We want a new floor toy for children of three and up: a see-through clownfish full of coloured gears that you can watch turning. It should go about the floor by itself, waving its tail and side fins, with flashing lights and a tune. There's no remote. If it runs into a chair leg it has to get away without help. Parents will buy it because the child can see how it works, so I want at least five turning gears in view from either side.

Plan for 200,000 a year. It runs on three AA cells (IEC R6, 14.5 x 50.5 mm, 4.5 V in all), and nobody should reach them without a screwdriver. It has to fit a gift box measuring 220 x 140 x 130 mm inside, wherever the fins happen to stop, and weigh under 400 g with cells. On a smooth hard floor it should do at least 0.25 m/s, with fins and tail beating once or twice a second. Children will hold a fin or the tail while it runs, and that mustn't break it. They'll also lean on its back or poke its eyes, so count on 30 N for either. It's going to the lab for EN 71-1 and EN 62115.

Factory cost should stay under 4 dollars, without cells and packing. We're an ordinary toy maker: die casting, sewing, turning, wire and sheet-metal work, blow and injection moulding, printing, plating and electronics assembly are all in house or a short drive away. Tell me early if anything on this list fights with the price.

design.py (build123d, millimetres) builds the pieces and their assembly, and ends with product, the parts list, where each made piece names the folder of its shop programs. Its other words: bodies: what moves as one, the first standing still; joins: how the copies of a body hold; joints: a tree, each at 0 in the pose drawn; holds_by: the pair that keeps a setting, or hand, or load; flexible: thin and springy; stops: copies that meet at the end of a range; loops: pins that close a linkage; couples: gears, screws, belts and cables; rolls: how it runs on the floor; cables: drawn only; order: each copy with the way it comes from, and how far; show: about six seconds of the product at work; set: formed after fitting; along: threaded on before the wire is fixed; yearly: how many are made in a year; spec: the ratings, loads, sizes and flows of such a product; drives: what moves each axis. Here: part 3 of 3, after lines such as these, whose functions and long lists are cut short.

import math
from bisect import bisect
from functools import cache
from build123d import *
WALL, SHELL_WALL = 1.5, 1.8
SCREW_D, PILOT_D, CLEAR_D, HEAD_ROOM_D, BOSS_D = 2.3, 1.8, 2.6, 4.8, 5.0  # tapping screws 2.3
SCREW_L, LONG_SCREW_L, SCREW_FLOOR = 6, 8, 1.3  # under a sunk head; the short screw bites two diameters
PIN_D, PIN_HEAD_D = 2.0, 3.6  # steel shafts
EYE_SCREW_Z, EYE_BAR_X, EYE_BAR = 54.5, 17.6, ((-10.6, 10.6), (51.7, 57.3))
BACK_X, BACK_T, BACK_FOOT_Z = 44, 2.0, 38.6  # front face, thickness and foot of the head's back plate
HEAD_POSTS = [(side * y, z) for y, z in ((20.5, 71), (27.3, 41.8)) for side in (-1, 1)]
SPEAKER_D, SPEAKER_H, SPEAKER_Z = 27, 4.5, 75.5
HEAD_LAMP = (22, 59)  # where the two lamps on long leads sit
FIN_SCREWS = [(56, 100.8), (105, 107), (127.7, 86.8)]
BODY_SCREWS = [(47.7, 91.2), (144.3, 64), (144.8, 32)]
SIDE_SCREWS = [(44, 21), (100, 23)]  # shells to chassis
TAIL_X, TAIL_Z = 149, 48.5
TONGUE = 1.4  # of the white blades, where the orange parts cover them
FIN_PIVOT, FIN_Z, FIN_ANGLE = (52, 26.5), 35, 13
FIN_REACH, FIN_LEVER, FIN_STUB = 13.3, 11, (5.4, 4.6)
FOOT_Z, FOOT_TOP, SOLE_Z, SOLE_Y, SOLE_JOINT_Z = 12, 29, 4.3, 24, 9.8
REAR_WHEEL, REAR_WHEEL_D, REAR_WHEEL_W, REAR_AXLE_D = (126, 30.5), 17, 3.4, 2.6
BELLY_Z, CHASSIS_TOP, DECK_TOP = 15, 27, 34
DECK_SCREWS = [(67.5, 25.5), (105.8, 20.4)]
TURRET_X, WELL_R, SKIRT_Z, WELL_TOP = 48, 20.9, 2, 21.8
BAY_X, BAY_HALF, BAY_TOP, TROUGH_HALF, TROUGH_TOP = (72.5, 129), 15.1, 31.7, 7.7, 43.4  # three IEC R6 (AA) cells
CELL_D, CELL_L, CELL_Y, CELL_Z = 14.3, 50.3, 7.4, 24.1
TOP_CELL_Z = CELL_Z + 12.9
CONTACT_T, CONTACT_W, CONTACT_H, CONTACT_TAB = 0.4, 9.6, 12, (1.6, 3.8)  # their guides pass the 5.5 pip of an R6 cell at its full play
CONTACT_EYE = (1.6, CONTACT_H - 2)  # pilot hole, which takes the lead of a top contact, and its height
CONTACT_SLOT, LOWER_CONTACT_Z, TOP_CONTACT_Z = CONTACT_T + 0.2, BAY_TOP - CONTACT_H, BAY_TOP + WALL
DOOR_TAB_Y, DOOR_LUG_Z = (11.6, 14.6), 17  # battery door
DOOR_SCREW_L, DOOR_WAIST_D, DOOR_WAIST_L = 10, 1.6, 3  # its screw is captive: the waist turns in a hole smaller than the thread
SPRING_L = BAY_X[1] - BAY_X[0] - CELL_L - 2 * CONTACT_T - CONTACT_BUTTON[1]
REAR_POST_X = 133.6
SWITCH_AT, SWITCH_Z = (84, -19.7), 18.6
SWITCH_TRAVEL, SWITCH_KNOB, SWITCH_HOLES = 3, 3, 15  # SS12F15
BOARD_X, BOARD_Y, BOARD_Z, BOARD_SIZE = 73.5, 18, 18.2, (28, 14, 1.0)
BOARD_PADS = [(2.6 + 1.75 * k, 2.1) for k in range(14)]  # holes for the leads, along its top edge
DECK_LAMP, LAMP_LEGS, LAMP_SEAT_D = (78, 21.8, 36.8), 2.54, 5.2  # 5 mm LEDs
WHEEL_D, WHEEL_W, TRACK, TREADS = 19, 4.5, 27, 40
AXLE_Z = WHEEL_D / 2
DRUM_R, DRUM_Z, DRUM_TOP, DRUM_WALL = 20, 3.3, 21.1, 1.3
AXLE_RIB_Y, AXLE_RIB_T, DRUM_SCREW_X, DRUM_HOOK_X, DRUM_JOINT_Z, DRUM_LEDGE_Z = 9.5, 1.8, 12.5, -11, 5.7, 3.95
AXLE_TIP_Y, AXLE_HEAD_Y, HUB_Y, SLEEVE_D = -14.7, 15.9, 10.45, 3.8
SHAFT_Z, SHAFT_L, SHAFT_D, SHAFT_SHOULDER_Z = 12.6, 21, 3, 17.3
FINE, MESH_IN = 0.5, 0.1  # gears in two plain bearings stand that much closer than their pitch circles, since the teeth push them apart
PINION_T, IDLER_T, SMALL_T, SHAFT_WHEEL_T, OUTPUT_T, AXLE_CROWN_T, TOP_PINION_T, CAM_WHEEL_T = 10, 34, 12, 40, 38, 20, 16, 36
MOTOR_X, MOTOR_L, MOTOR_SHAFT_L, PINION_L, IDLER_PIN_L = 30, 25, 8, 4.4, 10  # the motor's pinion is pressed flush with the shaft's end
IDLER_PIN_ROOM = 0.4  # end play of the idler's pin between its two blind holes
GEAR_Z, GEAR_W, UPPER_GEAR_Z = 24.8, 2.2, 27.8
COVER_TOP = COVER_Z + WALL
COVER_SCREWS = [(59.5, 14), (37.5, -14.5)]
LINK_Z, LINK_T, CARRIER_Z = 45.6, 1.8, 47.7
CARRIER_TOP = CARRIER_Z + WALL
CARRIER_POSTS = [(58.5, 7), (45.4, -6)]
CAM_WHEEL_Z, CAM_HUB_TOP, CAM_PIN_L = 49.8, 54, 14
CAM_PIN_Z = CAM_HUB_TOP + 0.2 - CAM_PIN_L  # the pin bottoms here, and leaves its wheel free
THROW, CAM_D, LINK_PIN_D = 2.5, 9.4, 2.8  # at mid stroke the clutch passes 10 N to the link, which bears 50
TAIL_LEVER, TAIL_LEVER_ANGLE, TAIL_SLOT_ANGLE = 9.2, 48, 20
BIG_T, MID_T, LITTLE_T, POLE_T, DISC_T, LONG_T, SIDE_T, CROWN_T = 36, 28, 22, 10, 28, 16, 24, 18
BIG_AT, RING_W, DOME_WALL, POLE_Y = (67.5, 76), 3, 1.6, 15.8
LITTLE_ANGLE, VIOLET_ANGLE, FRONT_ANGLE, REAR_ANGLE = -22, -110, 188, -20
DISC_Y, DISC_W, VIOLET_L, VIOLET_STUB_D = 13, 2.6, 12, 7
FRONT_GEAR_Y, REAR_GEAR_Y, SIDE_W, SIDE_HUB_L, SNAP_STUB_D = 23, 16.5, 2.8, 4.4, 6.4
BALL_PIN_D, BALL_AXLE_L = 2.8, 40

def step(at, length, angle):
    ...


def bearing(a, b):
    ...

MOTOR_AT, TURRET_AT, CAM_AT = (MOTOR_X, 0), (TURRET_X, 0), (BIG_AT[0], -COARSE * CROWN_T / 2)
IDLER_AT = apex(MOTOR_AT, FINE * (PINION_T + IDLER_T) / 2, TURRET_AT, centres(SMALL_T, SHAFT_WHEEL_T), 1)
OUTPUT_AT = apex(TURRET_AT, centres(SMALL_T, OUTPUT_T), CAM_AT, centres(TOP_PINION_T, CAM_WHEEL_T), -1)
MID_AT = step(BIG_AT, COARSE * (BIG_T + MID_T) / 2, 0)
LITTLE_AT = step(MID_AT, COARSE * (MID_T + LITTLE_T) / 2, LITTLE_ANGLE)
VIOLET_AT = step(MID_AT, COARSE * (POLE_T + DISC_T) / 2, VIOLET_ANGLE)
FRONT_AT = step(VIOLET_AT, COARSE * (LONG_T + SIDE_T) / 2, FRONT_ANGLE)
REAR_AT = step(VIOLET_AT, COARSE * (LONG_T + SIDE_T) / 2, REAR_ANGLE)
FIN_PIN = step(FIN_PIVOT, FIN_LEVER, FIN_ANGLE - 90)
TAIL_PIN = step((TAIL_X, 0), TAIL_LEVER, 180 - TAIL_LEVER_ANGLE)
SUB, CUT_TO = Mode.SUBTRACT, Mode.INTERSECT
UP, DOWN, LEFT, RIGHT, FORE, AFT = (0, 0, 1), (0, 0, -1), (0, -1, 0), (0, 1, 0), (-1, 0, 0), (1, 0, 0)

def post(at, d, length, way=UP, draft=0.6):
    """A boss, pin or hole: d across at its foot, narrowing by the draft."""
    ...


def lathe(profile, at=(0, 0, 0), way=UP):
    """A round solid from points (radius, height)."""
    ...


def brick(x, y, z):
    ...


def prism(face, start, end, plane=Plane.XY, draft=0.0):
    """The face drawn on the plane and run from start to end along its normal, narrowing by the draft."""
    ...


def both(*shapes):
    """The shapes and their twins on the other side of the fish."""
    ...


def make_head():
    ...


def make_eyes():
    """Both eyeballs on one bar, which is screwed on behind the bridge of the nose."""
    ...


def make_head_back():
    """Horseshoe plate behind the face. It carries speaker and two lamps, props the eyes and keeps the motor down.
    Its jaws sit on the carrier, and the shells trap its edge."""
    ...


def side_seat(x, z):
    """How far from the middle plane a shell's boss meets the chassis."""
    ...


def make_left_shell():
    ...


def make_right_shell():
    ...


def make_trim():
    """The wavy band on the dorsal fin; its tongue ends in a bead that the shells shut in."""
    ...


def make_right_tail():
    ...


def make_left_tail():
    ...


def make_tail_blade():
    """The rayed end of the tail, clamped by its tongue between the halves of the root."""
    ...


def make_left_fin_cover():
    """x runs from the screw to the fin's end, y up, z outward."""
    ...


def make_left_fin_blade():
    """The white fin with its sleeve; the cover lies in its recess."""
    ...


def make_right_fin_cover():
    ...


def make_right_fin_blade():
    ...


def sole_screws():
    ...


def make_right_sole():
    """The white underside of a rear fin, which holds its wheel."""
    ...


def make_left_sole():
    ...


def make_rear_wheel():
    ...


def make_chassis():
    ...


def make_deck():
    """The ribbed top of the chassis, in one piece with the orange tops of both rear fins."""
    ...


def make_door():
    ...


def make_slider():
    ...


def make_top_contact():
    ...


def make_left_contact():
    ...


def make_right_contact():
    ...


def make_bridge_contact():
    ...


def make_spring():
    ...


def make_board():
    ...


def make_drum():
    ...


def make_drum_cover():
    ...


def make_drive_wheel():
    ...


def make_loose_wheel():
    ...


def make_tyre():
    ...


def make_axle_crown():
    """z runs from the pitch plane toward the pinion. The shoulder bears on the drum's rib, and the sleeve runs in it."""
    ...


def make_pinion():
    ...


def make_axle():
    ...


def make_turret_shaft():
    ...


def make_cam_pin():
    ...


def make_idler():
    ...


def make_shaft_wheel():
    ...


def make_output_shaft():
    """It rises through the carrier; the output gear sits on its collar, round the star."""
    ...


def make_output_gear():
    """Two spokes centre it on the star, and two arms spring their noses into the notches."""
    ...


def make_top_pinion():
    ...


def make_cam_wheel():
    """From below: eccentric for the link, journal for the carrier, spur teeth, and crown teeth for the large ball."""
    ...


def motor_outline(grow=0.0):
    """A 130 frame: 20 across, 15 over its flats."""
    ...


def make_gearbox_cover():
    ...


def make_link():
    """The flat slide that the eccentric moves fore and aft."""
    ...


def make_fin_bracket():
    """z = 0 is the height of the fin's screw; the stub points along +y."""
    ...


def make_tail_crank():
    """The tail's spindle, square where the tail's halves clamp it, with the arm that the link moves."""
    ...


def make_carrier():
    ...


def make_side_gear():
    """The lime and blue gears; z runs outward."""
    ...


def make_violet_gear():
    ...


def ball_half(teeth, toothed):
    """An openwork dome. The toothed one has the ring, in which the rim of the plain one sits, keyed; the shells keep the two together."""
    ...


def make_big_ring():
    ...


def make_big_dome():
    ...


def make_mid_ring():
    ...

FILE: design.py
def make_mid_dome():
    return ball_half(MID_T, False)


def make_little_ring():
    return ball_half(LITTLE_T, True)


def make_little_dome():
    return ball_half(LITTLE_T, False)


# ---------------------------------------------------------------- Bought parts
def make_screw(length=SCREW_L, captive=False):
    r, waist = SCREW_D / 2, DOOR_WAIST_D / 2
    neck = [(r, -DOOR_WAIST_L), (waist, -DOOR_WAIST_L), (waist, 0)] if captive else [(r, 0)]
    with BuildPart() as screw:
        add(lathe([(0, -length), (0.25, -length), (r, 1.84 - length), *neck, (2.2, 0), (2.2, 1.1), (1.45, 1.9), (0, 1.9)]))
        with Locations((0, 0, 1.9)):
            Box(2.2, 0.5, 1.8, mode=SUB)
            Box(0.5, 2.2, 1.8, mode=SUB)
    return screw.part


def make_dowel(length):
    with BuildPart() as dowel:
        Cylinder(PIN_D / 2, length, align=(Align.CENTER, Align.CENTER, Align.MIN))
        chamfer(dowel.edges().filter_by(GeomType.CIRCLE), 0.2)
    return dowel.part


def make_motor():
    """The can and end cap of a 130 motor, with its two solder tags; its face is z = 0."""
    with BuildPart() as motor:
        add(prism(motor_outline(), -MOTOR_L, 0))
        add([post((0, 0, 0), 6, 1.6, UP, 0), post((0, 0, -MOTOR_L), 10, 2, DOWN, 0)])
        add(both(brick((-1, 1), (6.5, 6.9), (-MOTOR_L - 2, -MOTOR_L))))
        add(post((0, 0, -MOTOR_L - 3), PIN_D + 0.1, 31, UP, 0), mode=SUB)
    return motor.part


def make_motor_shaft():
    with BuildPart() as shaft:
        add(post((0, 0, -MOTOR_L - 2), PIN_D, MOTOR_L + 2 + MOTOR_SHAFT_L, UP, 0))
    return shaft.part


def make_cell():
    r = CELL_D / 2
    with BuildPart() as cell:
        add(lathe([(0, 0), (r - 0.4, 0), (r, 0.5), (r, 48.6), (r - 0.4, 49.1), (2.55, 49.1), (2.55, CELL_L), (0, CELL_L)]))
    return cell.part


def make_lamp():
    with BuildPart() as lamp:
        add([post((0, 0, 0), 5.8, 1, UP, 0), post((0, 0, 1), 5, 5.1, UP, 0), brick((-1.5, 1.5), (-0.25, 0.25), (-4, 0))])
        with Locations((0, 0, 6.1)):
            Sphere(2.5)
    return lamp.part


def make_speaker():
    """z = 0 is the back of its magnet."""
    r = SPEAKER_D / 2
    with BuildPart() as speaker:
        add(lathe([(0, 0), (6.5, 0), (6.5, 1.5), (r, 1.5), (r, SPEAKER_H), (r - 1.2, SPEAKER_H), (4, 3), (0, 3.8)]))
    return speaker.part


def make_switch():
    """An SS12F15 slide switch; z = 0 is the face of its flange."""
    with BuildPart() as switch:
        add([brick((-9.8, 9.8), (-2.8, 2.8), (0, 0.4)), brick((-5.5, 5.5), (-2.8, 2.8), (0, 5))])
        add([brick((x - 0.4, x + 0.4), (-0.2, 0.2), (5, 8)) for x in (-3, 0, 3)])
        long, wide = (SWITCH_KNOB + SWITCH_TRAVEL) / 2, SWITCH_KNOB / 2 + 0.1
        add(brick((-long, long), (-wide, wide), (-1, 2)), mode=SUB)
        with Locations((0, 0, 0.4)), GridLocations(SWITCH_HOLES, 1, 2, 1):
            Hole(1)
    return switch.part


def make_switch_knob():
    with BuildPart() as knob:
        with Locations((0, 0, -1.05)):
            Box(SWITCH_KNOB, SWITCH_KNOB, 5.9)
    return knob.part


# ---------------------------------------------------------------- Where the pieces stand
def meshed(phase, teeth, other_teeth, direction):
    """How far a gear is turned when it lies in that direction from one turned by phase."""
    return direction + 180 + 180 / other_teeth - (phase - direction) * teeth / other_teeth


def upright(at, z=0.0, turn=0.0):
    return Pos(*at, z) * Rot(0, 0, turn)


def crosswise(at, y, side, turn=0.0):
    """At (x, z), with its z pointing to the left (-1) or to the right (1), and its x turned up by turn."""
    return Pos(at[0], side * y, at[1]) * Rot(-90 * side, 0, 0) * Rot(0, 0, -side * turn)


def lengthwise(x, y, z, way=1):
    return Pos(x, y, z) * Rot(0, 90 * way, 0)


def bracket_place(side):
    return upright((FIN_PIVOT[0], side * FIN_PIVOT[1]), FIN_Z, 90 - side * (90 - FIN_ANGLE))


def fin_place(side, out=0.0):
    return upright((FIN_PIVOT[0], side * FIN_PIVOT[1]), FIN_Z, side * FIN_ANGLE) * crosswise((0, 0), FIN_REACH + out, side)


OUTPUT_TURN = meshed(0, CAM_WHEEL_T, TOP_PINION_T, bearing(CAM_AT, OUTPUT_AT))
SHAFT_TURN = meshed(OUTPUT_TURN, OUTPUT_T, SMALL_T, bearing(OUTPUT_AT, TURRET_AT))
IDLER_TURN = meshed(SHAFT_TURN, SHAFT_WHEEL_T, SMALL_T, bearing(TURRET_AT, IDLER_AT))
MOTOR_TURN = meshed(IDLER_TURN, IDLER_T, PINION_T, bearing(IDLER_AT, MOTOR_AT))
MID_TURN = meshed(0, BIG_T, MID_T, 0)
LITTLE_TURN = meshed(MID_TURN, MID_T, LITTLE_T, LITTLE_ANGLE)
VIOLET_TURN = meshed(MID_TURN, POLE_T, DISC_T, VIOLET_ANGLE)
FRONT_TURN = meshed(VIOLET_TURN, LONG_T, SIDE_T, FRONT_ANGLE)
REAR_TURN = meshed(VIOLET_TURN, LONG_T, SIDE_T, REAR_ANGLE)
SIDES = (-1, 1)
FRONT_PLATE_X, REAR_PLATE_X = BAY_X[0] + CONTACT_T, BAY_X[1] - CONTACT_T  # faces of the contact plates

if __name__ == "__main__":
    here, turret, axle_at = Location(), upright(TURRET_AT), (TURRET_X, AXLE_Z)
    tail = crosswise((TAIL_X, TAIL_Z), 0, 1)
    facing_aft, facing_fore = Plane.YZ.offset(BAY_X[0]).location, Plane((BAY_X[1], 0, 0), LEFT, FORE).location
    screw, long_screw, pinion, side_gear, violet = make_screw(), make_screw(LONG_SCREW_L), make_pinion(), make_side_gear(), make_violet_gear()
    cell, spring, lamp, top_contact, tyre = make_cell(), make_spring(), make_lamp(), make_top_contact(), make_tyre()
    over = Rot(180, 0, 0)
    assembly = Compound(children=[
        here * make_chassis(),  # Chassis-1
        here * make_deck(),  # Deck-1
        here * make_left_sole(),  # Left wheel cover-1
        here * make_right_sole(),  # Right wheel cover-1
        *[crosswise((REAR_WHEEL[0], REAR_WHEEL_D / 2), REAR_WHEEL[1], s) * make_rear_wheel() for s in SIDES],  # Rear wheel
        here * make_door(),  # Battery door-1
        turret * make_drum(),  # Turret drum-1
        turret * make_drum_cover(),  # Turret cover-1
        crosswise(axle_at, AXLE_TIP_Y, 1) * make_axle(),  # Axle-1
        crosswise(axle_at, -FINE * PINION_T / 2, 1, 180 / AXLE_CROWN_T) * make_axle_crown(),  # Axle crown gear-1
        crosswise(axle_at, TRACK / 2, -1) * make_drive_wheel(),  # Drive wheel-1
        crosswise(axle_at, TRACK / 2, 1) * make_loose_wheel(),  # Loose wheel-1
        *[crosswise(axle_at, TRACK / 2, s) * tyre for s in SIDES],  # Tyre
        upright(TURRET_AT, SHAFT_Z) * make_turret_shaft(),  # Turret shaft-1
        upright(MOTOR_AT, COVER_TOP - MOTOR_SHAFT_L, MOTOR_TURN) * pinion,  # Pinion-1
        upright(TURRET_AT, SHAFT_SHOULDER_Z - PINION_L, -90) * pinion,  # Pinion-2
        upright(TURRET_AT, 0, SHAFT_TURN) * make_shaft_wheel(),  # Shaft gear-1
        upright(IDLER_AT, 0, IDLER_TURN) * make_idler(),  # Idler gear-1
        upright(IDLER_AT, GEAR_Z - 2 - IDLER_PIN_ROOM) * make_dowel(IDLER_PIN_L),  # Idler pin-1
        upright(OUTPUT_AT, 0, OUTPUT_TURN) * make_output_shaft(),  # Output shaft-1
        upright(OUTPUT_AT, 0, OUTPUT_TURN) * make_output_gear(),  # Output gear-1
        upright(OUTPUT_AT, 0, OUTPUT_TURN) * make_top_pinion(),  # Top pinion-1

        upright(CAM_AT) * make_cam_wheel(),  # Eccentric crown gear-1
        upright(CAM_AT, CAM_PIN_Z) * make_cam_pin(),  # Crown gear pin-1
        here * make_gearbox_cover(),  # Gearbox cover-1
        upright(MOTOR_AT, COVER_TOP) * over * make_motor(),  # Motor-1
        upright(MOTOR_AT, COVER_TOP) * over * make_motor_shaft(),  # Motor rotor-1
        here * make_link(),  # Link-1
        *[bracket_place(s) * make_fin_bracket() for s in SIDES],  # Fin bracket
        fin_place(-1) * make_left_fin_blade(),  # Left fin blade-1
        fin_place(-1, TONGUE) * make_left_fin_cover(),  # Left fin cover-1
        fin_place(1) * make_right_fin_blade(),  # Right fin blade-1
        fin_place(1, TONGUE) * make_right_fin_cover(),  # Right fin cover-1
        upright((TAIL_X, 0)) * make_tail_crank(),  # Tail crank-1
        tail * make_left_tail(),  # Left tail half-1
        tail * make_right_tail(),  # Right tail half-1
        tail * make_tail_blade(),  # Tail blade-1
        here * make_carrier(),  # Carrier-1
        *[crosswise(VIOLET_AT, DISC_Y, s, VIOLET_TURN) * violet for s in SIDES],  # Violet gear
        crosswise(FRONT_AT, FRONT_GEAR_Y, -1, FRONT_TURN) * side_gear,  # Lime gear-1
        crosswise(REAR_AT, REAR_GEAR_Y, 1, REAR_TURN) * side_gear,  # Lime gear-2
        crosswise(REAR_AT, REAR_GEAR_Y, -1, REAR_TURN) * side_gear,  # Blue gear-1
        crosswise(FRONT_AT, FRONT_GEAR_Y, 1, FRONT_TURN) * side_gear,  # Blue gear-2
        crosswise(BIG_AT, 0, -1) * make_big_ring(),  # Large ball gear-1
        crosswise(BIG_AT, 0, 1) * make_big_dome(),  # Large ball dome-1
        crosswise(MID_AT, 0, -1, MID_TURN) * make_mid_ring(),  # Middle ball gear-1
        crosswise(MID_AT, 0, 1, MID_TURN) * make_mid_dome(),  # Middle ball dome-1
        crosswise(MID_AT, -BALL_AXLE_L / 2, 1) * make_dowel(BALL_AXLE_L),  # Ball axle-1
        crosswise(LITTLE_AT, 0, -1, LITTLE_TURN) * make_little_ring(),  # Small ball gear-1
        crosswise(LITTLE_AT, 0, 1, LITTLE_TURN) * make_little_dome(),  # Small ball dome-1
        here * make_head(),  # Head-1
        here * make_eyes(),  # Eyes-1
        here * make_head_back(),  # Head back plate-1
        here * make_left_shell(),  # Left shell-1
        here * make_right_shell(),  # Right shell-1
        here * make_trim(),  # Dorsal trim-1
        facing_aft * Pos(0, TOP_CONTACT_Z) * top_contact,  # Top contact-1
        facing_fore * Pos(0, TOP_CONTACT_Z) * top_contact,  # Top contact-2
        facing_aft * Pos(0, LOWER_CONTACT_Z) * make_bridge_contact(),  # Bridge contact-1
        facing_fore * Pos(CELL_Y, LOWER_CONTACT_Z) * make_left_contact(),  # Left contact-1
        facing_fore * Pos(-CELL_Y, LOWER_CONTACT_Z) * make_right_contact(),  # Right contact-1
        lengthwise(FRONT_PLATE_X, 0, TOP_CELL_Z) * spring,  # Contact spring-1
        lengthwise(REAR_PLATE_X, CELL_Y, CELL_Z, -1) * spring,  # Contact spring-2
        lengthwise(FRONT_PLATE_X, -CELL_Y, CELL_Z) * spring,  # Contact spring-3
        lengthwise(FRONT_PLATE_X + SPRING_L, 0, TOP_CELL_Z) * cell,  # Cell-1
        lengthwise(REAR_PLATE_X - SPRING_L, CELL_Y, CELL_Z, -1) * cell,  # Cell-2
        lengthwise(FRONT_PLATE_X + SPRING_L, -CELL_Y, CELL_Z) * cell,  # Cell-3
        upright(SWITCH_AT, SWITCH_Z) * make_switch(),  # Switch-1
        upright(SWITCH_AT, SWITCH_Z) * Pos(SWITCH_TRAVEL / 2, 0) * make_switch_knob(),  # Switch knob-1
        upright(SWITCH_AT, BELLY_Z + WALL + 0.05) * Pos(SWITCH_TRAVEL / 2, 0) * make_slider(),  # Slider-1
        crosswise((BOARD_X, BOARD_Z + BOARD_SIZE[1]), BOARD_Y, 1) * make_board(),  # Sound board-1
        lengthwise(BACK_X, 0, SPEAKER_Z, -1) * make_speaker(),  # Speaker-1
        *[lengthwise(DECK_LAMP[0] - 1, s * DECK_LAMP[1], DECK_LAMP[2]) * lamp for s in SIDES],  # Red LED
        *[lengthwise(BACK_X - WALL - 1, s * HEAD_LAMP[0], HEAD_LAMP[1]) * lamp for s in SIDES],  # Blue LED
        *[crosswise(at, SCREW_FLOOR, 1) * screw for at in FIN_SCREWS],  # Dorsal screw
        *[crosswise(at, SCREW_FLOOR, 1) * long_screw for at in BODY_SCREWS],  # Shell screw
        *[crosswise(at, side_seat(*at) + SCREW_FLOOR, s) * screw for s in SIDES for at in SIDE_SCREWS],  # Side screw
        *[Pos(x, s * y, CHASSIS_TOP + 1 + SCREW_FLOOR) * long_screw for s in SIDES for x, y in DECK_SCREWS],  # Deck screw
        *[upright(at, COVER_TOP) * long_screw for at in COVER_SCREWS],  # Gearbox screw
        *[upright(at, CARRIER_TOP) * long_screw for at in [*CARRIER_POSTS, (REAR_POST_X, 0)]],  # Carrier screw
        *[Pos(x, s * y, SOLE_JOINT_Z - SCREW_FLOOR) * over * screw for s in SIDES for x, y in sole_screws()],  # Wheel cover screw
        *[lengthwise(BACK_X + BACK_T, y, z) * long_screw for y, z in HEAD_POSTS],  # Head screw
        lengthwise(EYE_BAR_X + SCREW_FLOOR, 0, EYE_SCREW_Z) * screw,  # Eye screw-1
        turret * Pos(DRUM_SCREW_X, 0, DRUM_JOINT_Z - SCREW_FLOOR) * over * long_screw,  # Turret screw-1
        Pos(REAR_POST_X, 0, DOOR_LUG_Z) * over * make_screw(DOOR_SCREW_L, captive=True),  # Door screw-1
        *[fin_place(s, TONGUE + SCREW_FLOOR) * long_screw for s in SIDES],  # Fin screw
    ])


# ---------------------------------------------------------------- The product
ORANGE, WHITE, TEAL, PINK = "#f57d17 plastic", "white plastic", "#1fb5ad plastic", "#ee3f83 plastic"


def moulded(folder, finish=ORANGE, material="ABS"):
    return {"folder": folder, "material": material, "finish": finish}


def acetal(folder, finish="#f2efe6 plastic"):
    return moulded(folder, finish, "acetal (POM)")


def copies(name, count, first=1):
    return [f"{name}-{k}" for k in range(first, first + count)]


def hinge(name, at, axis, on="frame", **more):
    return {"name": name, "type": "hinge", "on": on, "moves": name, "at": list(at), "axis": list(axis), **more}


def spindle(name, at, **more):
    return hinge(name, (*at, UPPER_GEAR_Z), UP, **more)


def cross_hinge(name, at, y=0.0, **more):
    return hinge(name, (at[0], y, at[1]), RIGHT, **more)


def mesh(follows, drive, ratio, follower, driver):
    return {"follows": follows, "drive": drive, "ratio": ratio, "between": [follower, driver]}


def put(names, way=None, travel=0, **more):
    return {"put": [names] if isinstance(names, str) else names, **({"from": list(way), "travel": travel} if way else {}), **more}


def group(name, *steps):
    return {"group": name, "steps": list(steps)}


def outward(side):
    return -math.sin(math.radians(FIN_ANGLE)), side * math.cos(math.radians(FIN_ANGLE)), 0


def lead(colour, *points):
    """A stranded lead, 0.9 over its insulation, through points on the frame."""
    runs = [Vector(b) - Vector(a) for a, b in zip(points, points[1:])]
    ways = [(a / a.length ** 2 + b / b.length ** 2).normalized() for a, b in zip(runs[:1] + runs, runs + runs[-1:])]
    return {"d": 0.9, "finish": f"{colour} plastic", "through": [["frame", list(p), list(w)] for p, w in zip(points, ways)]}


SHAFT_RATIO = IDLER_T / PINION_T * SHAFT_WHEEL_T / SMALL_T
STROKE = 360 * SHAFT_RATIO * OUTPUT_T / SMALL_T * CAM_WHEEL_T / TOP_PINION_T  # degrees of the motor for one beat of fins and tail
MOTOR_RPM, MOTOR_RATED, MOTOR_STALL = 7000, 0.001, 0.0035  # N m, the stall as cells and fuses feed it
MOTOR = {"bought": "130 DC motor with knurled shaft, 4.5 V 1 W", "finish": "zinc steel", "material": "steel"}
SWITCH = {"bought": "slide switch SS12F15 50 V 0.5 A", "material": "steel"}
SCREW, LONG_SCREW = ({"bought": f"TAPPING {SCREW_D}x{length}", "finish": "zinc steel"} for length in (SCREW_L, LONG_SCREW_L))
STEEL_PIN = {"material": "cold-heading steel C10C", "finish": "nickel"}
CONTACT = {"material": "steel DC01", "finish": "nickel"}  # rigid plates: the coil springs press
CELL_GRAMS = 23  # alkaline


def from_board(k, *points):
    """A lead's way from hole k of the board, forward under the deck and up through its notch."""
    x, z = BOARD_X + BOARD_PADS[k][0], BOARD_Z + BOARD_SIZE[1] - BOARD_PADS[k][1]
    lane = (21.4 + k // 4 * 0.95, 29.8 - k % 4)
    run = [(x - 4, *lane), (76, *lane)] if x > 83 else [(x - 3.5, 20.4, z - 0.3 * k)]
    notch = [(72 - k // 2, 20.2 - 1.3 * (k % 2), 32)] if k > 2 else []
    return [(x, BOARD_Y + BOARD_SIZE[2], z), *run, *notch, *points]


def forward(lane, side=1):
    """Over the gearbox cover, under a fin bracket's arm."""
    return [(x, side * (17.2 + lane), 34.4) for x in (61, 48)]


def across(lane):
    """Over the gearbox cover to the left side."""
    x, z = 62.5 + lane % 2, 34.2 + lane // 2
    return [(x + 0.5, 14, z + 0.8), (x, 6, z), (x, -12, z)]


def wiring():
    top_eye, tab = TOP_CONTACT_Z + CONTACT_EYE[1], (BAY_X[1] + 1, CELL_Y + (CONTACT_W - CONTACT_TAB[0]) / 2, BAY_TOP + WALL + 0.5)
    (sx, sy), pin_z, tag_z = SWITCH_AT, SWITCH_Z + 7.6, COVER_TOP + MOTOR_L + 1.5
    leads = [
        lead("black", (BAY_X[1], 0, top_eye), (130.4, 1.2, top_eye - 0.1), (131.8, 5.2, 42.4), (131.4, 9.8, 39), tab),
        lead("red", (tab[0], -tab[1], tab[2]), (126, -11.8, 34.9), (118, -13, 34.3), (99, -13, 34.3), (80, -13, 34.3), (73.5, -16.6, 34.6), (70.3, -19.6, 31.6), (74.5, -24, 28),
             (sx - 4, -23.5, 27.4), (sx, sy - 0.2, pin_z)),
        lead("red", *from_board(2, (71.5, 19.4, 26.6), (69.3, 14, 25.2), (69.9, CAM_AT[1], 25.2), (69.8, -15, 25.2), (72, -22, 25.6), (78, -25.2, 26), (sx - 0.5, -23.6, 26.2),
                                (sx + 3, sy - 0.2, pin_z))),
        lead("black", *from_board(3, (69, 15, 36.5), (66.6, 8, 40), (68, 2.2, top_eye - 0.6), (BAY_X[0], 0, top_eye))),
    ]
    over_motor = ([(30.2, 12.3, 54), (29.6, 13.5, 58.6), (29.6, 12.5, 61.8), (29.6, 9.2, 62.5)],
                  [(28.6, 12.1, 54), (28.2, 11.8, 59.5), (28.6, 8.6, 64.4), (29.6, 1, 65.8), (30, -4.8, 64)])
    for k, (colour, way) in enumerate((("red", 1), ("blue", -1))):
        leg = way * LAMP_LEGS / 2
        deck_leg, head_leg = (DECK_LAMP[0] - 5, DECK_LAMP[1], DECK_LAMP[2] + leg), (BACK_X - WALL - 5, HEAD_LAMP[0], HEAD_LAMP[1] + leg)
        twin = lambda p: (p[0], -p[1], p[2])
        up_head = [(41, 20.8 + k, 37.5), (33.5 + way, 20.8 + k, 47), (31.4 - way, 21.6, HEAD_LAMP[1] - 4.1 + leg), head_leg]
        r = (deck_leg[2] - 30) / 2
        u_turn = [(x, 20.3 + (z - 30) / 7, z) for x, z in (step((70.6, 30 + r), r, a) for a in (250, 205, 160, 115))]
        loop = [(x, way * 3, z) for x, z in (step((BACK_X + 2.4, SPEAKER_Z - 13.2), 3.2, a) for a in (-90, -45, 0, 45, 90))]
        leads += [
            lead(colour, *from_board(k, *u_turn, deck_leg)),
            lead(colour, *from_board(4 + k, *across(2 + k), (66.5 + k, -19.5, deck_leg[2] - 0.3), twin(deck_leg))),
            lead(colour, *from_board(6 + k, *forward(4 + k), *up_head)),
            lead(colour, *from_board(8 + k, *across(k), *forward(1 + k, -1), *map(twin, up_head))),
            lead(("red", "yellow")[k], *from_board(10 + k, *forward(2 + k), (39, 17 + k, 38.5), (32.5 - 1.5 * k, 12.6, 47.5), *over_motor[k],
                                                   (MOTOR_X, way * 6.7, tag_z + 0.5))),
            lead("green", *from_board(12 + k, *forward(k), (41.2, 14 + k, 38), (39.6, 9 - k * 3, 48), (40.4, way * 3, 55.5), (43.4, way * 3, 58.7), *loop,
                                      (BACK_X - 1.5, way * 3, SPEAKER_Z - 10))),
        ]
    return leads


product = {
    "name": "Transparent",
    "yearly": 200000,
    "pieces": {
        "Chassis": moulded("chassis"), "Deck": moulded("deck"), "Battery door": moulded("door"), "Slider": moulded("slider", WHITE),
        "Left wheel cover": moulded("left_sole", WHITE), "Right wheel cover": moulded("right_sole", WHITE), "Rear wheel": moulded("rear_wheel", WHITE),
        "Turret drum": moulded("drum", TEAL), "Turret cover": moulded("drum_cover", TEAL),
        "Drive wheel": moulded("drive_wheel", "#8c1c24 plastic"), "Loose wheel": moulded("loose_wheel", "#8c1c24 plastic"),
        "Tyre": moulded("tyre", "#54292c rubber", "TPE"),
        "Axle": {"folder": "axle", **STEEL_PIN}, "Turret shaft": {"folder": "turret_shaft", **STEEL_PIN}, "Crown gear pin": {"folder": "cam_pin", **STEEL_PIN},
        "Axle crown gear": acetal("axle_crown"), "Pinion": acetal("pinion"), "Shaft gear": acetal("shaft_wheel"), "Idler gear": acetal("idler"),
        "Top pinion": acetal("top_pinion"), "Output gear": acetal("output_gear"), "Output shaft": acetal("output_shaft", ORANGE),
        "Eccentric crown gear": acetal("cam_wheel", ORANGE), "Link": acetal("link", ORANGE), "Tail crank": acetal("tail_crank", ORANGE),
        "Gearbox cover": moulded("gearbox_cover"), "Fin bracket": moulded("fin_bracket"), "Carrier": moulded("carrier"),
        "Left fin blade": moulded("left_fin_blade", WHITE), "Right fin blade": moulded("right_fin_blade", WHITE),
        "Left fin cover": moulded("left_fin_cover"), "Right fin cover": moulded("right_fin_cover"),
        "Left tail half": moulded("left_tail"), "Right tail half": moulded("right_tail"), "Tail blade": moulded("tail_blade", WHITE),
        "Violet gear": moulded("violet_gear", "#b57fdc plastic"),
        "Lime gear": moulded("side_gear", "#c3dc28 plastic"), "Blue gear": moulded("side_gear", "#1e9be6 plastic"),
        "Large ball gear": moulded("big_ring", TEAL), "Large ball dome": moulded("big_dome", TEAL),
        "Middle ball gear": moulded("mid_ring", PINK), "Middle ball dome": moulded("mid_dome", PINK),
        "Small ball gear": moulded("little_ring", TEAL), "Small ball dome": moulded("little_dome", TEAL),
        "Head": moulded("head"), "Eyes": moulded("eyes", WHITE), "Head back plate": moulded("head_back"),
        "Left shell": moulded("left_shell", "clear"), "Right shell": moulded("right_shell", "clear"), "Dorsal trim": moulded("trim"),
        "Top contact": {"folder": "top_contact", **CONTACT},
        **{f"{name} contact": {"folder": f"{name.lower()}_contact", **CONTACT, "set": True} for name in ("Left", "Right", "Bridge")},
        "Contact spring": {"folder": "spring", "material": "spring steel", "finish": "nickel", "flexible": True},
        "Sound board": {"folder": "board", "material": "FR4", "finish": "green"},
        "Idler pin": {"bought": f"ISO2338 2x{IDLER_PIN_L}"}, "Ball axle": {"bought": f"ISO2338 2x{BALL_AXLE_L}"},
        "Motor": {**MOTOR, "grams": 16}, "Motor rotor": {**MOTOR, "grams": 0.9},
        "Switch": {**SWITCH, "finish": "zinc steel", "grams": 0.8}, "Switch knob": {**SWITCH, "finish": "black plastic", "grams": 0.1},
        "Speaker": {"bought": "speaker 27 mm 8 ohm 0.5 W", "finish": "black plastic", "material": "ABS", "grams": 4},
        "Red LED": {"bought": "LED 5", "finish": "clear"}, "Blue LED": {"bought": "LED 5", "finish": "clear"},
        "Cell": {"bought": "CELL AA", "grams": CELL_GRAMS},
        **{f"{name} screw": SCREW for name in ("Dorsal", "Side", "Wheel cover", "Eye")},
        **{f"{name} screw": LONG_SCREW for name in ("Shell", "Deck", "Gearbox", "Carrier", "Head", "Turret", "Fin")},
        "Door screw": {"bought": f"captive tapping screw {SCREW_D} x {DOOR_SCREW_L} with waisted shank",
                       "finish": "zinc steel", "material": "steel", "grams": 0.4,
                       "threads": [{"male": True, "d": SCREW_D, "pitch": -1, "from": [0, 0, -DOOR_WAIST_L], "to": [0, 0, -DOOR_SCREW_L]}]},
    },
    "bodies": {
        "frame": ["Chassis-1"],
        "motor": ["Motor rotor-1", "Pinion-1"], "idler": ["Idler gear-1"], "shaft": ["Turret shaft-1", "Shaft gear-1", "Pinion-2"],
        "turret": ["Turret drum-1", "Turret cover-1", "Turret screw-1"],
        "axle": ["Axle-1", "Axle crown gear-1", "Drive wheel-1", "Tyre-1"], "loose wheel": ["Loose wheel-1", "Tyre-2"],
        "left rear wheel": ["Rear wheel-1"], "right rear wheel": ["Rear wheel-2"],
        # The output gear counts to its shaft's body, although its clutch lets it slip under overload
        "output": ["Output shaft-1", "Output gear-1", "Top pinion-1"], "eccentric": ["Eccentric crown gear-1"], "link": ["Link-1"],
        "left fin": ["Fin bracket-1", "Left fin blade-1", "Left fin cover-1", "Fin screw-1"],
        "right fin": ["Fin bracket-2", "Right fin blade-1", "Right fin cover-1", "Fin screw-2"],
        "tail": ["Tail crank-1", "Left tail half-1", "Right tail half-1", "Tail blade-1"],
        "large ball": ["Large ball gear-1", "Large ball dome-1"], "middle ball": ["Middle ball gear-1", "Middle ball dome-1"],
        "small ball": ["Small ball gear-1", "Small ball dome-1"],
        "left violet": ["Violet gear-1"], "right violet": ["Violet gear-2"],
        "left front gear": ["Lime gear-1"], "left rear gear": ["Blue gear-1"], "right front gear": ["Blue gear-2"], "right rear gear": ["Lime gear-2"],
        "switch": ["Slider-1", "Switch knob-1"],
    },
    "joins": [
        *([a, b, "press"] for a, b in (
            ("Pinion-1", "Motor rotor-1"), ("Pinion-2", "Turret shaft-1"), ("Shaft gear-1", "Turret shaft-1"), ("Axle crown gear-1", "Axle-1"),
            ("Drive wheel-1", "Axle-1"), ("Top pinion-1", "Output shaft-1"), ("Crown gear pin-1", "Gearbox cover-1"), ("Motor-1", "Gearbox cover-1"),
            ("Tyre-1", "Drive wheel-1"), ("Tyre-2", "Loose wheel-1"))),
        ["Left tail half-1", "Right tail half-1", "glue"],  # with solvent
        *([name, "Head back plate-1", "glue"] for name in ["Speaker-1", *copies("Blue LED", 2)]),  # dabs of hot-melt
        *([name, "Deck-1", "glue"] for name in copies("Red LED", 2)),
        ["Turret cover-1", "Turret drum-1", "snap"],
        # These gears turn freely behind the barbs that they snap over
        *([name, "Carrier-1", "snap"] for name in copies("Lime gear", 2) + copies("Blue gear", 2)),
        ["Contact spring-1", "Top contact-1", "solder"], ["Contact spring-2", "Right contact-1", "solder"], ["Contact spring-3", "Bridge contact-1", "solder"],
    ],
    "joints": [
        spindle("motor", MOTOR_AT), spindle("idler", IDLER_AT), spindle("shaft", TURRET_AT), spindle("output", OUTPUT_AT),
        hinge("eccentric", (*CAM_AT, CAM_WHEEL_Z), UP),
        hinge("turret", (*TURRET_AT, DRUM_TOP), UP, on="shaft"),
        cross_hinge("axle", (TURRET_X, AXLE_Z), on="turret"), cross_hinge("loose wheel", (TURRET_X, AXLE_Z), TRACK / 2, on="axle"),
        cross_hinge("left rear wheel", (REAR_WHEEL[0], REAR_WHEEL_D / 2), -REAR_WHEEL[1]),
        cross_hinge("right rear wheel", (REAR_WHEEL[0], REAR_WHEEL_D / 2), REAR_WHEEL[1]),
        {"name": "link", "type": "slide", "on": "frame", "moves": "link", "at": [*CARRIER_POSTS[0], LINK_Z], "axis": list(AFT)},
        hinge("left fin", (FIN_PIVOT[0], -FIN_PIVOT[1], FIN_Z), UP), hinge("right fin", (*FIN_PIVOT, FIN_Z), UP), hinge("tail", (TAIL_X, 0, TAIL_Z), UP),
        cross_hinge("large ball", BIG_AT), cross_hinge("middle ball", MID_AT), cross_hinge("small ball", LITTLE_AT),
        *(cross_hinge(f"{name} {what}", at, side * (y + 2)) for name, side in (("left", -1), ("right", 1))
          for what, at, y in (("violet", VIOLET_AT, DISC_Y), ("front gear", FRONT_AT, FRONT_GEAR_Y), ("rear gear", REAR_AT, REAR_GEAR_Y))),
        {"name": "switch", "type": "slide", "on": "frame", "moves": "switch", "at": [*SWITCH_AT, SWITCH_Z], "axis": list(AFT), "range": [-SWITCH_TRAVEL, 0],
         "holds_by": ["Switch knob-1", "Switch-1"]},
    ],
    "stops": [{"joint": "switch", "at": at, "between": ["Switch knob-1", "Switch-1"]} for at in (-SWITCH_TRAVEL, 0)],
    "couples": [
        mesh("idler", "motor", -PINION_T / IDLER_T, "Idler gear-1", "Pinion-1"),
        mesh("shaft", "idler", -SMALL_T / SHAFT_WHEEL_T, "Shaft gear-1", "Idler gear-1"),
        mesh("axle", "turret", -PINION_T / AXLE_CROWN_T, "Axle crown gear-1", "Pinion-2"),
        mesh("output", "shaft", -SMALL_T / OUTPUT_T, "Output gear-1", "Shaft gear-1"),
        mesh("eccentric", "output", -TOP_PINION_T / CAM_WHEEL_T, "Eccentric crown gear-1", "Top pinion-1"),
        mesh("large ball", "eccentric", CROWN_T / BIG_T, "Large ball gear-1", "Eccentric crown gear-1"),
        mesh("middle ball", "large ball", -BIG_T / MID_T, "Middle ball gear-1", "Large ball gear-1"),
        mesh("small ball", "middle ball", -MID_T / LITTLE_T, "Small ball gear-1", "Middle ball gear-1"),
        mesh("left violet", "middle ball", -POLE_T / DISC_T, "Violet gear-1", "Middle ball gear-1"),
        mesh("right violet", "middle ball", -POLE_T / DISC_T, "Violet gear-2", "Middle ball dome-1"),
        mesh("left front gear", "left violet", -LONG_T / SIDE_T, "Lime gear-1", "Violet gear-1"),
        mesh("left rear gear", "left violet", -LONG_T / SIDE_T, "Blue gear-1", "Violet gear-1"),
        mesh("right front gear", "right violet", -LONG_T / SIDE_T, "Blue gear-2", "Violet gear-2"),
        mesh("right rear gear", "right violet", -LONG_T / SIDE_T, "Lime gear-2", "Violet gear-2"),
    ],
    "loops": [
        {"between": ["link", body], "type": "slot", "at": [*at, LINK_Z + LINK_T / 2], "axis": list(UP), "along": [*step((0, 0), 1, 90 + slant), 0]}
        for body, at, slant in (("eccentric", (CAM_AT[0], CAM_AT[1] + THROW), 0), ("left fin", (FIN_PIN[0], -FIN_PIN[1]), 0), ("right fin", FIN_PIN, 0),
                                ("tail", TAIL_PIN, TAIL_SLOT_ANGLE))
    ],
    "drives": [{"joint": "motor", "by": ["Motor-1", "Motor rotor-1"], "rated": MOTOR_RATED, "peak": MOTOR_STALL, "speed": MOTOR_RPM * 6}],
    "rolls": {"along": list(FORE), "driven_by": "axle",
              "wheels": [["axle", "Tyre-1"], ["loose wheel", "Tyre-2"], ["left rear wheel", "Rear wheel-1"], ["right rear wheel", "Rear wheel-2"]]},
    # One rail: 4.5 V from three AA cells in series; leads 0.08 mm2, soldered at both ends. It gives 0.42 A running: 0.3 to the motor,
    # 0.1 to the speaker and 4 mA to each LED. Cells, plus: red lead to the slide switch, which is the stop, and on to a 0.75 A resettable
    # fuse on the board. Minus: black lead. Motor: red and yellow leads, behind a 0.5 A resettable fuse of its own. Stalled, it draws
    # 0.9 A through cells and fuses, and that fuse, warm on the board, trips from 0.75 A. Speaker: green pair, from the board's transistor.
    # Four LEDs: a red and a blue lead each, from the sound chip's outputs. There are no brakes, encoders or sensors.
    "cables": wiring(),
    "order": [
        put("Chassis-1"),
        group("turret shaft", put("Turret shaft-1"), put("Pinion-2", DOWN, 8)),
        put("Turret drum-1", DOWN, 25), put("@turret shaft", DOWN, 35), put("Shaft gear-1", UP, 15),
        group("drive wheel", put("Drive wheel-1"), put("Tyre-1", LEFT, 8)), group("loose wheel", put("Loose wheel-1"), put("Tyre-2", RIGHT, 8)),
        # One stroke presses the drive wheel home on the axle, and its hub takes the crown gear along
        group("axle", put("Axle-1"), put("@loose wheel", LEFT, 36), put("Axle crown gear-1", LEFT, 18), put("@drive wheel", LEFT, 8)),
        put("@axle", DOWN, 22), put("Turret cover-1", DOWN, 12), put("Turret screw-1", DOWN, 10),
        put("Idler pin-1", UP, 12), put("Idler gear-1", UP, 12), put("Output shaft-1", UP, 12), put("Output gear-1", UP, 26),
        put("Gearbox cover-1", UP, 25), put(copies("Gearbox screw", 2), UP, 20),
        group("motor", put(["Motor-1", "Motor rotor-1"]), put("Pinion-1", DOWN, 9)), put("@motor", UP, 20),
        group("top contact", put("Top contact-1"), put("Contact spring-1", AFT, 5)),
        group("right contact", put("Right contact-1"), put("Contact spring-2", FORE, 5)),
        group("bridge contact", put("Bridge contact-1"), put("Contact spring-3", AFT, 5)),
        put("@top contact", UP, 15), put("Top contact-2", UP, 15), put("@right contact", DOWN, 25), put("@bridge contact", DOWN, 25),
        put("Left contact-1", DOWN, 25),
        put("Slider-1", UP, 20), put(["Switch-1", "Switch knob-1"], UP, 20), put("Sound board-1", UP, 20),
        group("deck", put("Deck-1"), put(copies("Red LED", 2), FORE, 12)),
        put("@deck", UP, 45), put(copies("Deck screw", 4), UP, 15),
        put(copies("Rear wheel", 2), DOWN, 20), put(["Left wheel cover-1", "Right wheel cover-1"], DOWN, 20), put(copies("Wheel cover screw", 4), DOWN, 12),
        put(copies("Fin bracket", 2), UP, 25), put("Link-1", UP, 15),
        group("carrier", put("Carrier-1"), put("Violet gear-1", LEFT, 18), put(["Lime gear-1", "Blue gear-1"], LEFT, 14)),
        put("@carrier", UP, 25), put(copies("Carrier screw", 3), UP, 20),
        put("Top pinion-1", UP, 15), put("Eccentric crown gear-1", UP, 25), put("Crown gear pin-1", UP, 30),
        group("head back", put("Head back plate-1"), put("Speaker-1", FORE, 8), put(copies("Blue LED", 2), FORE, 12)),
        group("head", put("Head-1"), put("Eyes-1", AFT, 40), put("Eye screw-1", AFT, 35), put("@head back", AFT, 15), put(copies("Head screw", 4), AFT, 12)),
        put("@head", FORE, 45),
        group("tail", put("Left tail half-1"), put("Tail blade-1", RIGHT, 10), put("Tail crank-1", RIGHT, 12), put("Right tail half-1", RIGHT, 15)),
        # The tail is hooked into the link and held while the left shell comes on. The fish then lies on that shell,
        # and the balls are stacked half by half on its upright posts and axle
        put("@tail", path=[[0, 0, 2.3], [30, 0, 0]]), put("Left shell-1", LEFT, 50), put(copies("Side screw", 2), LEFT, 15),
        put("Large ball gear-1", path=[[0, 5, 0], [0, 0, 2.5], [0, 45, 0]]), put("Ball axle-1", RIGHT, 55),
        put("Middle ball gear-1", RIGHT, 55), put("Small ball gear-1", RIGHT, 45),
        put([f"{size} ball dome-1" for size in ("Large", "Middle", "Small")], RIGHT, 35),
        put("Violet gear-2", RIGHT, 18), put(["Lime gear-2", "Blue gear-2"], RIGHT, 14),
        put("Dorsal trim-1", RIGHT, 15), put("Right shell-1", RIGHT, 50),
        put(copies("Dorsal screw", 3) + copies("Shell screw", 3), RIGHT, 25), put(copies("Side screw", 2, 3), RIGHT, 15),
        *(s for name, side, k in (("Left", -1, 1), ("Right", 1, 2))
          for s in (put(f"{name} fin blade-1", outward(side), 15), put(f"{name} fin cover-1", outward(side), 10), put(f"Fin screw-{k}", outward(side), 12))),
        put("Cell-1", path=[[-0.6, 0, 0], [0, 0, -35]]),  # it is pushed against its spring as it passes the lower plates
        put("Cell-2", DOWN, 25), put("Cell-3", DOWN, 25),
        put("Battery door-1", path=[[3, 0, -0.8], [0, 0, -10]], turn={"at": [BAY_X[0] - 1.7, 0, BELLY_Z + WALL + 0.1], "axis": list(RIGHT), "angle": 15}),
        put("Door screw-1", DOWN, 12),
    ],
    "show": [{"light": True, "seconds": 0.4}, {"move": {"motor": -STROKE, "turret": STROKE / SHAFT_RATIO}, "seconds": 2.4, "steady": True},
             {"move": {"motor": -STROKE - 360 * SHAFT_RATIO, "turret": STROKE / SHAFT_RATIO}, "seconds": 1, "steady": True},
             {"move": {"motor": -2 * STROKE, "turret": 2 * STROKE / SHAFT_RATIO - 360}, "seconds": 2.2, "steady": True}],
    "spec": {"size": [195, 105, 118], "grams": 250 + 3 * CELL_GRAMS, "volts": 4.5},
}
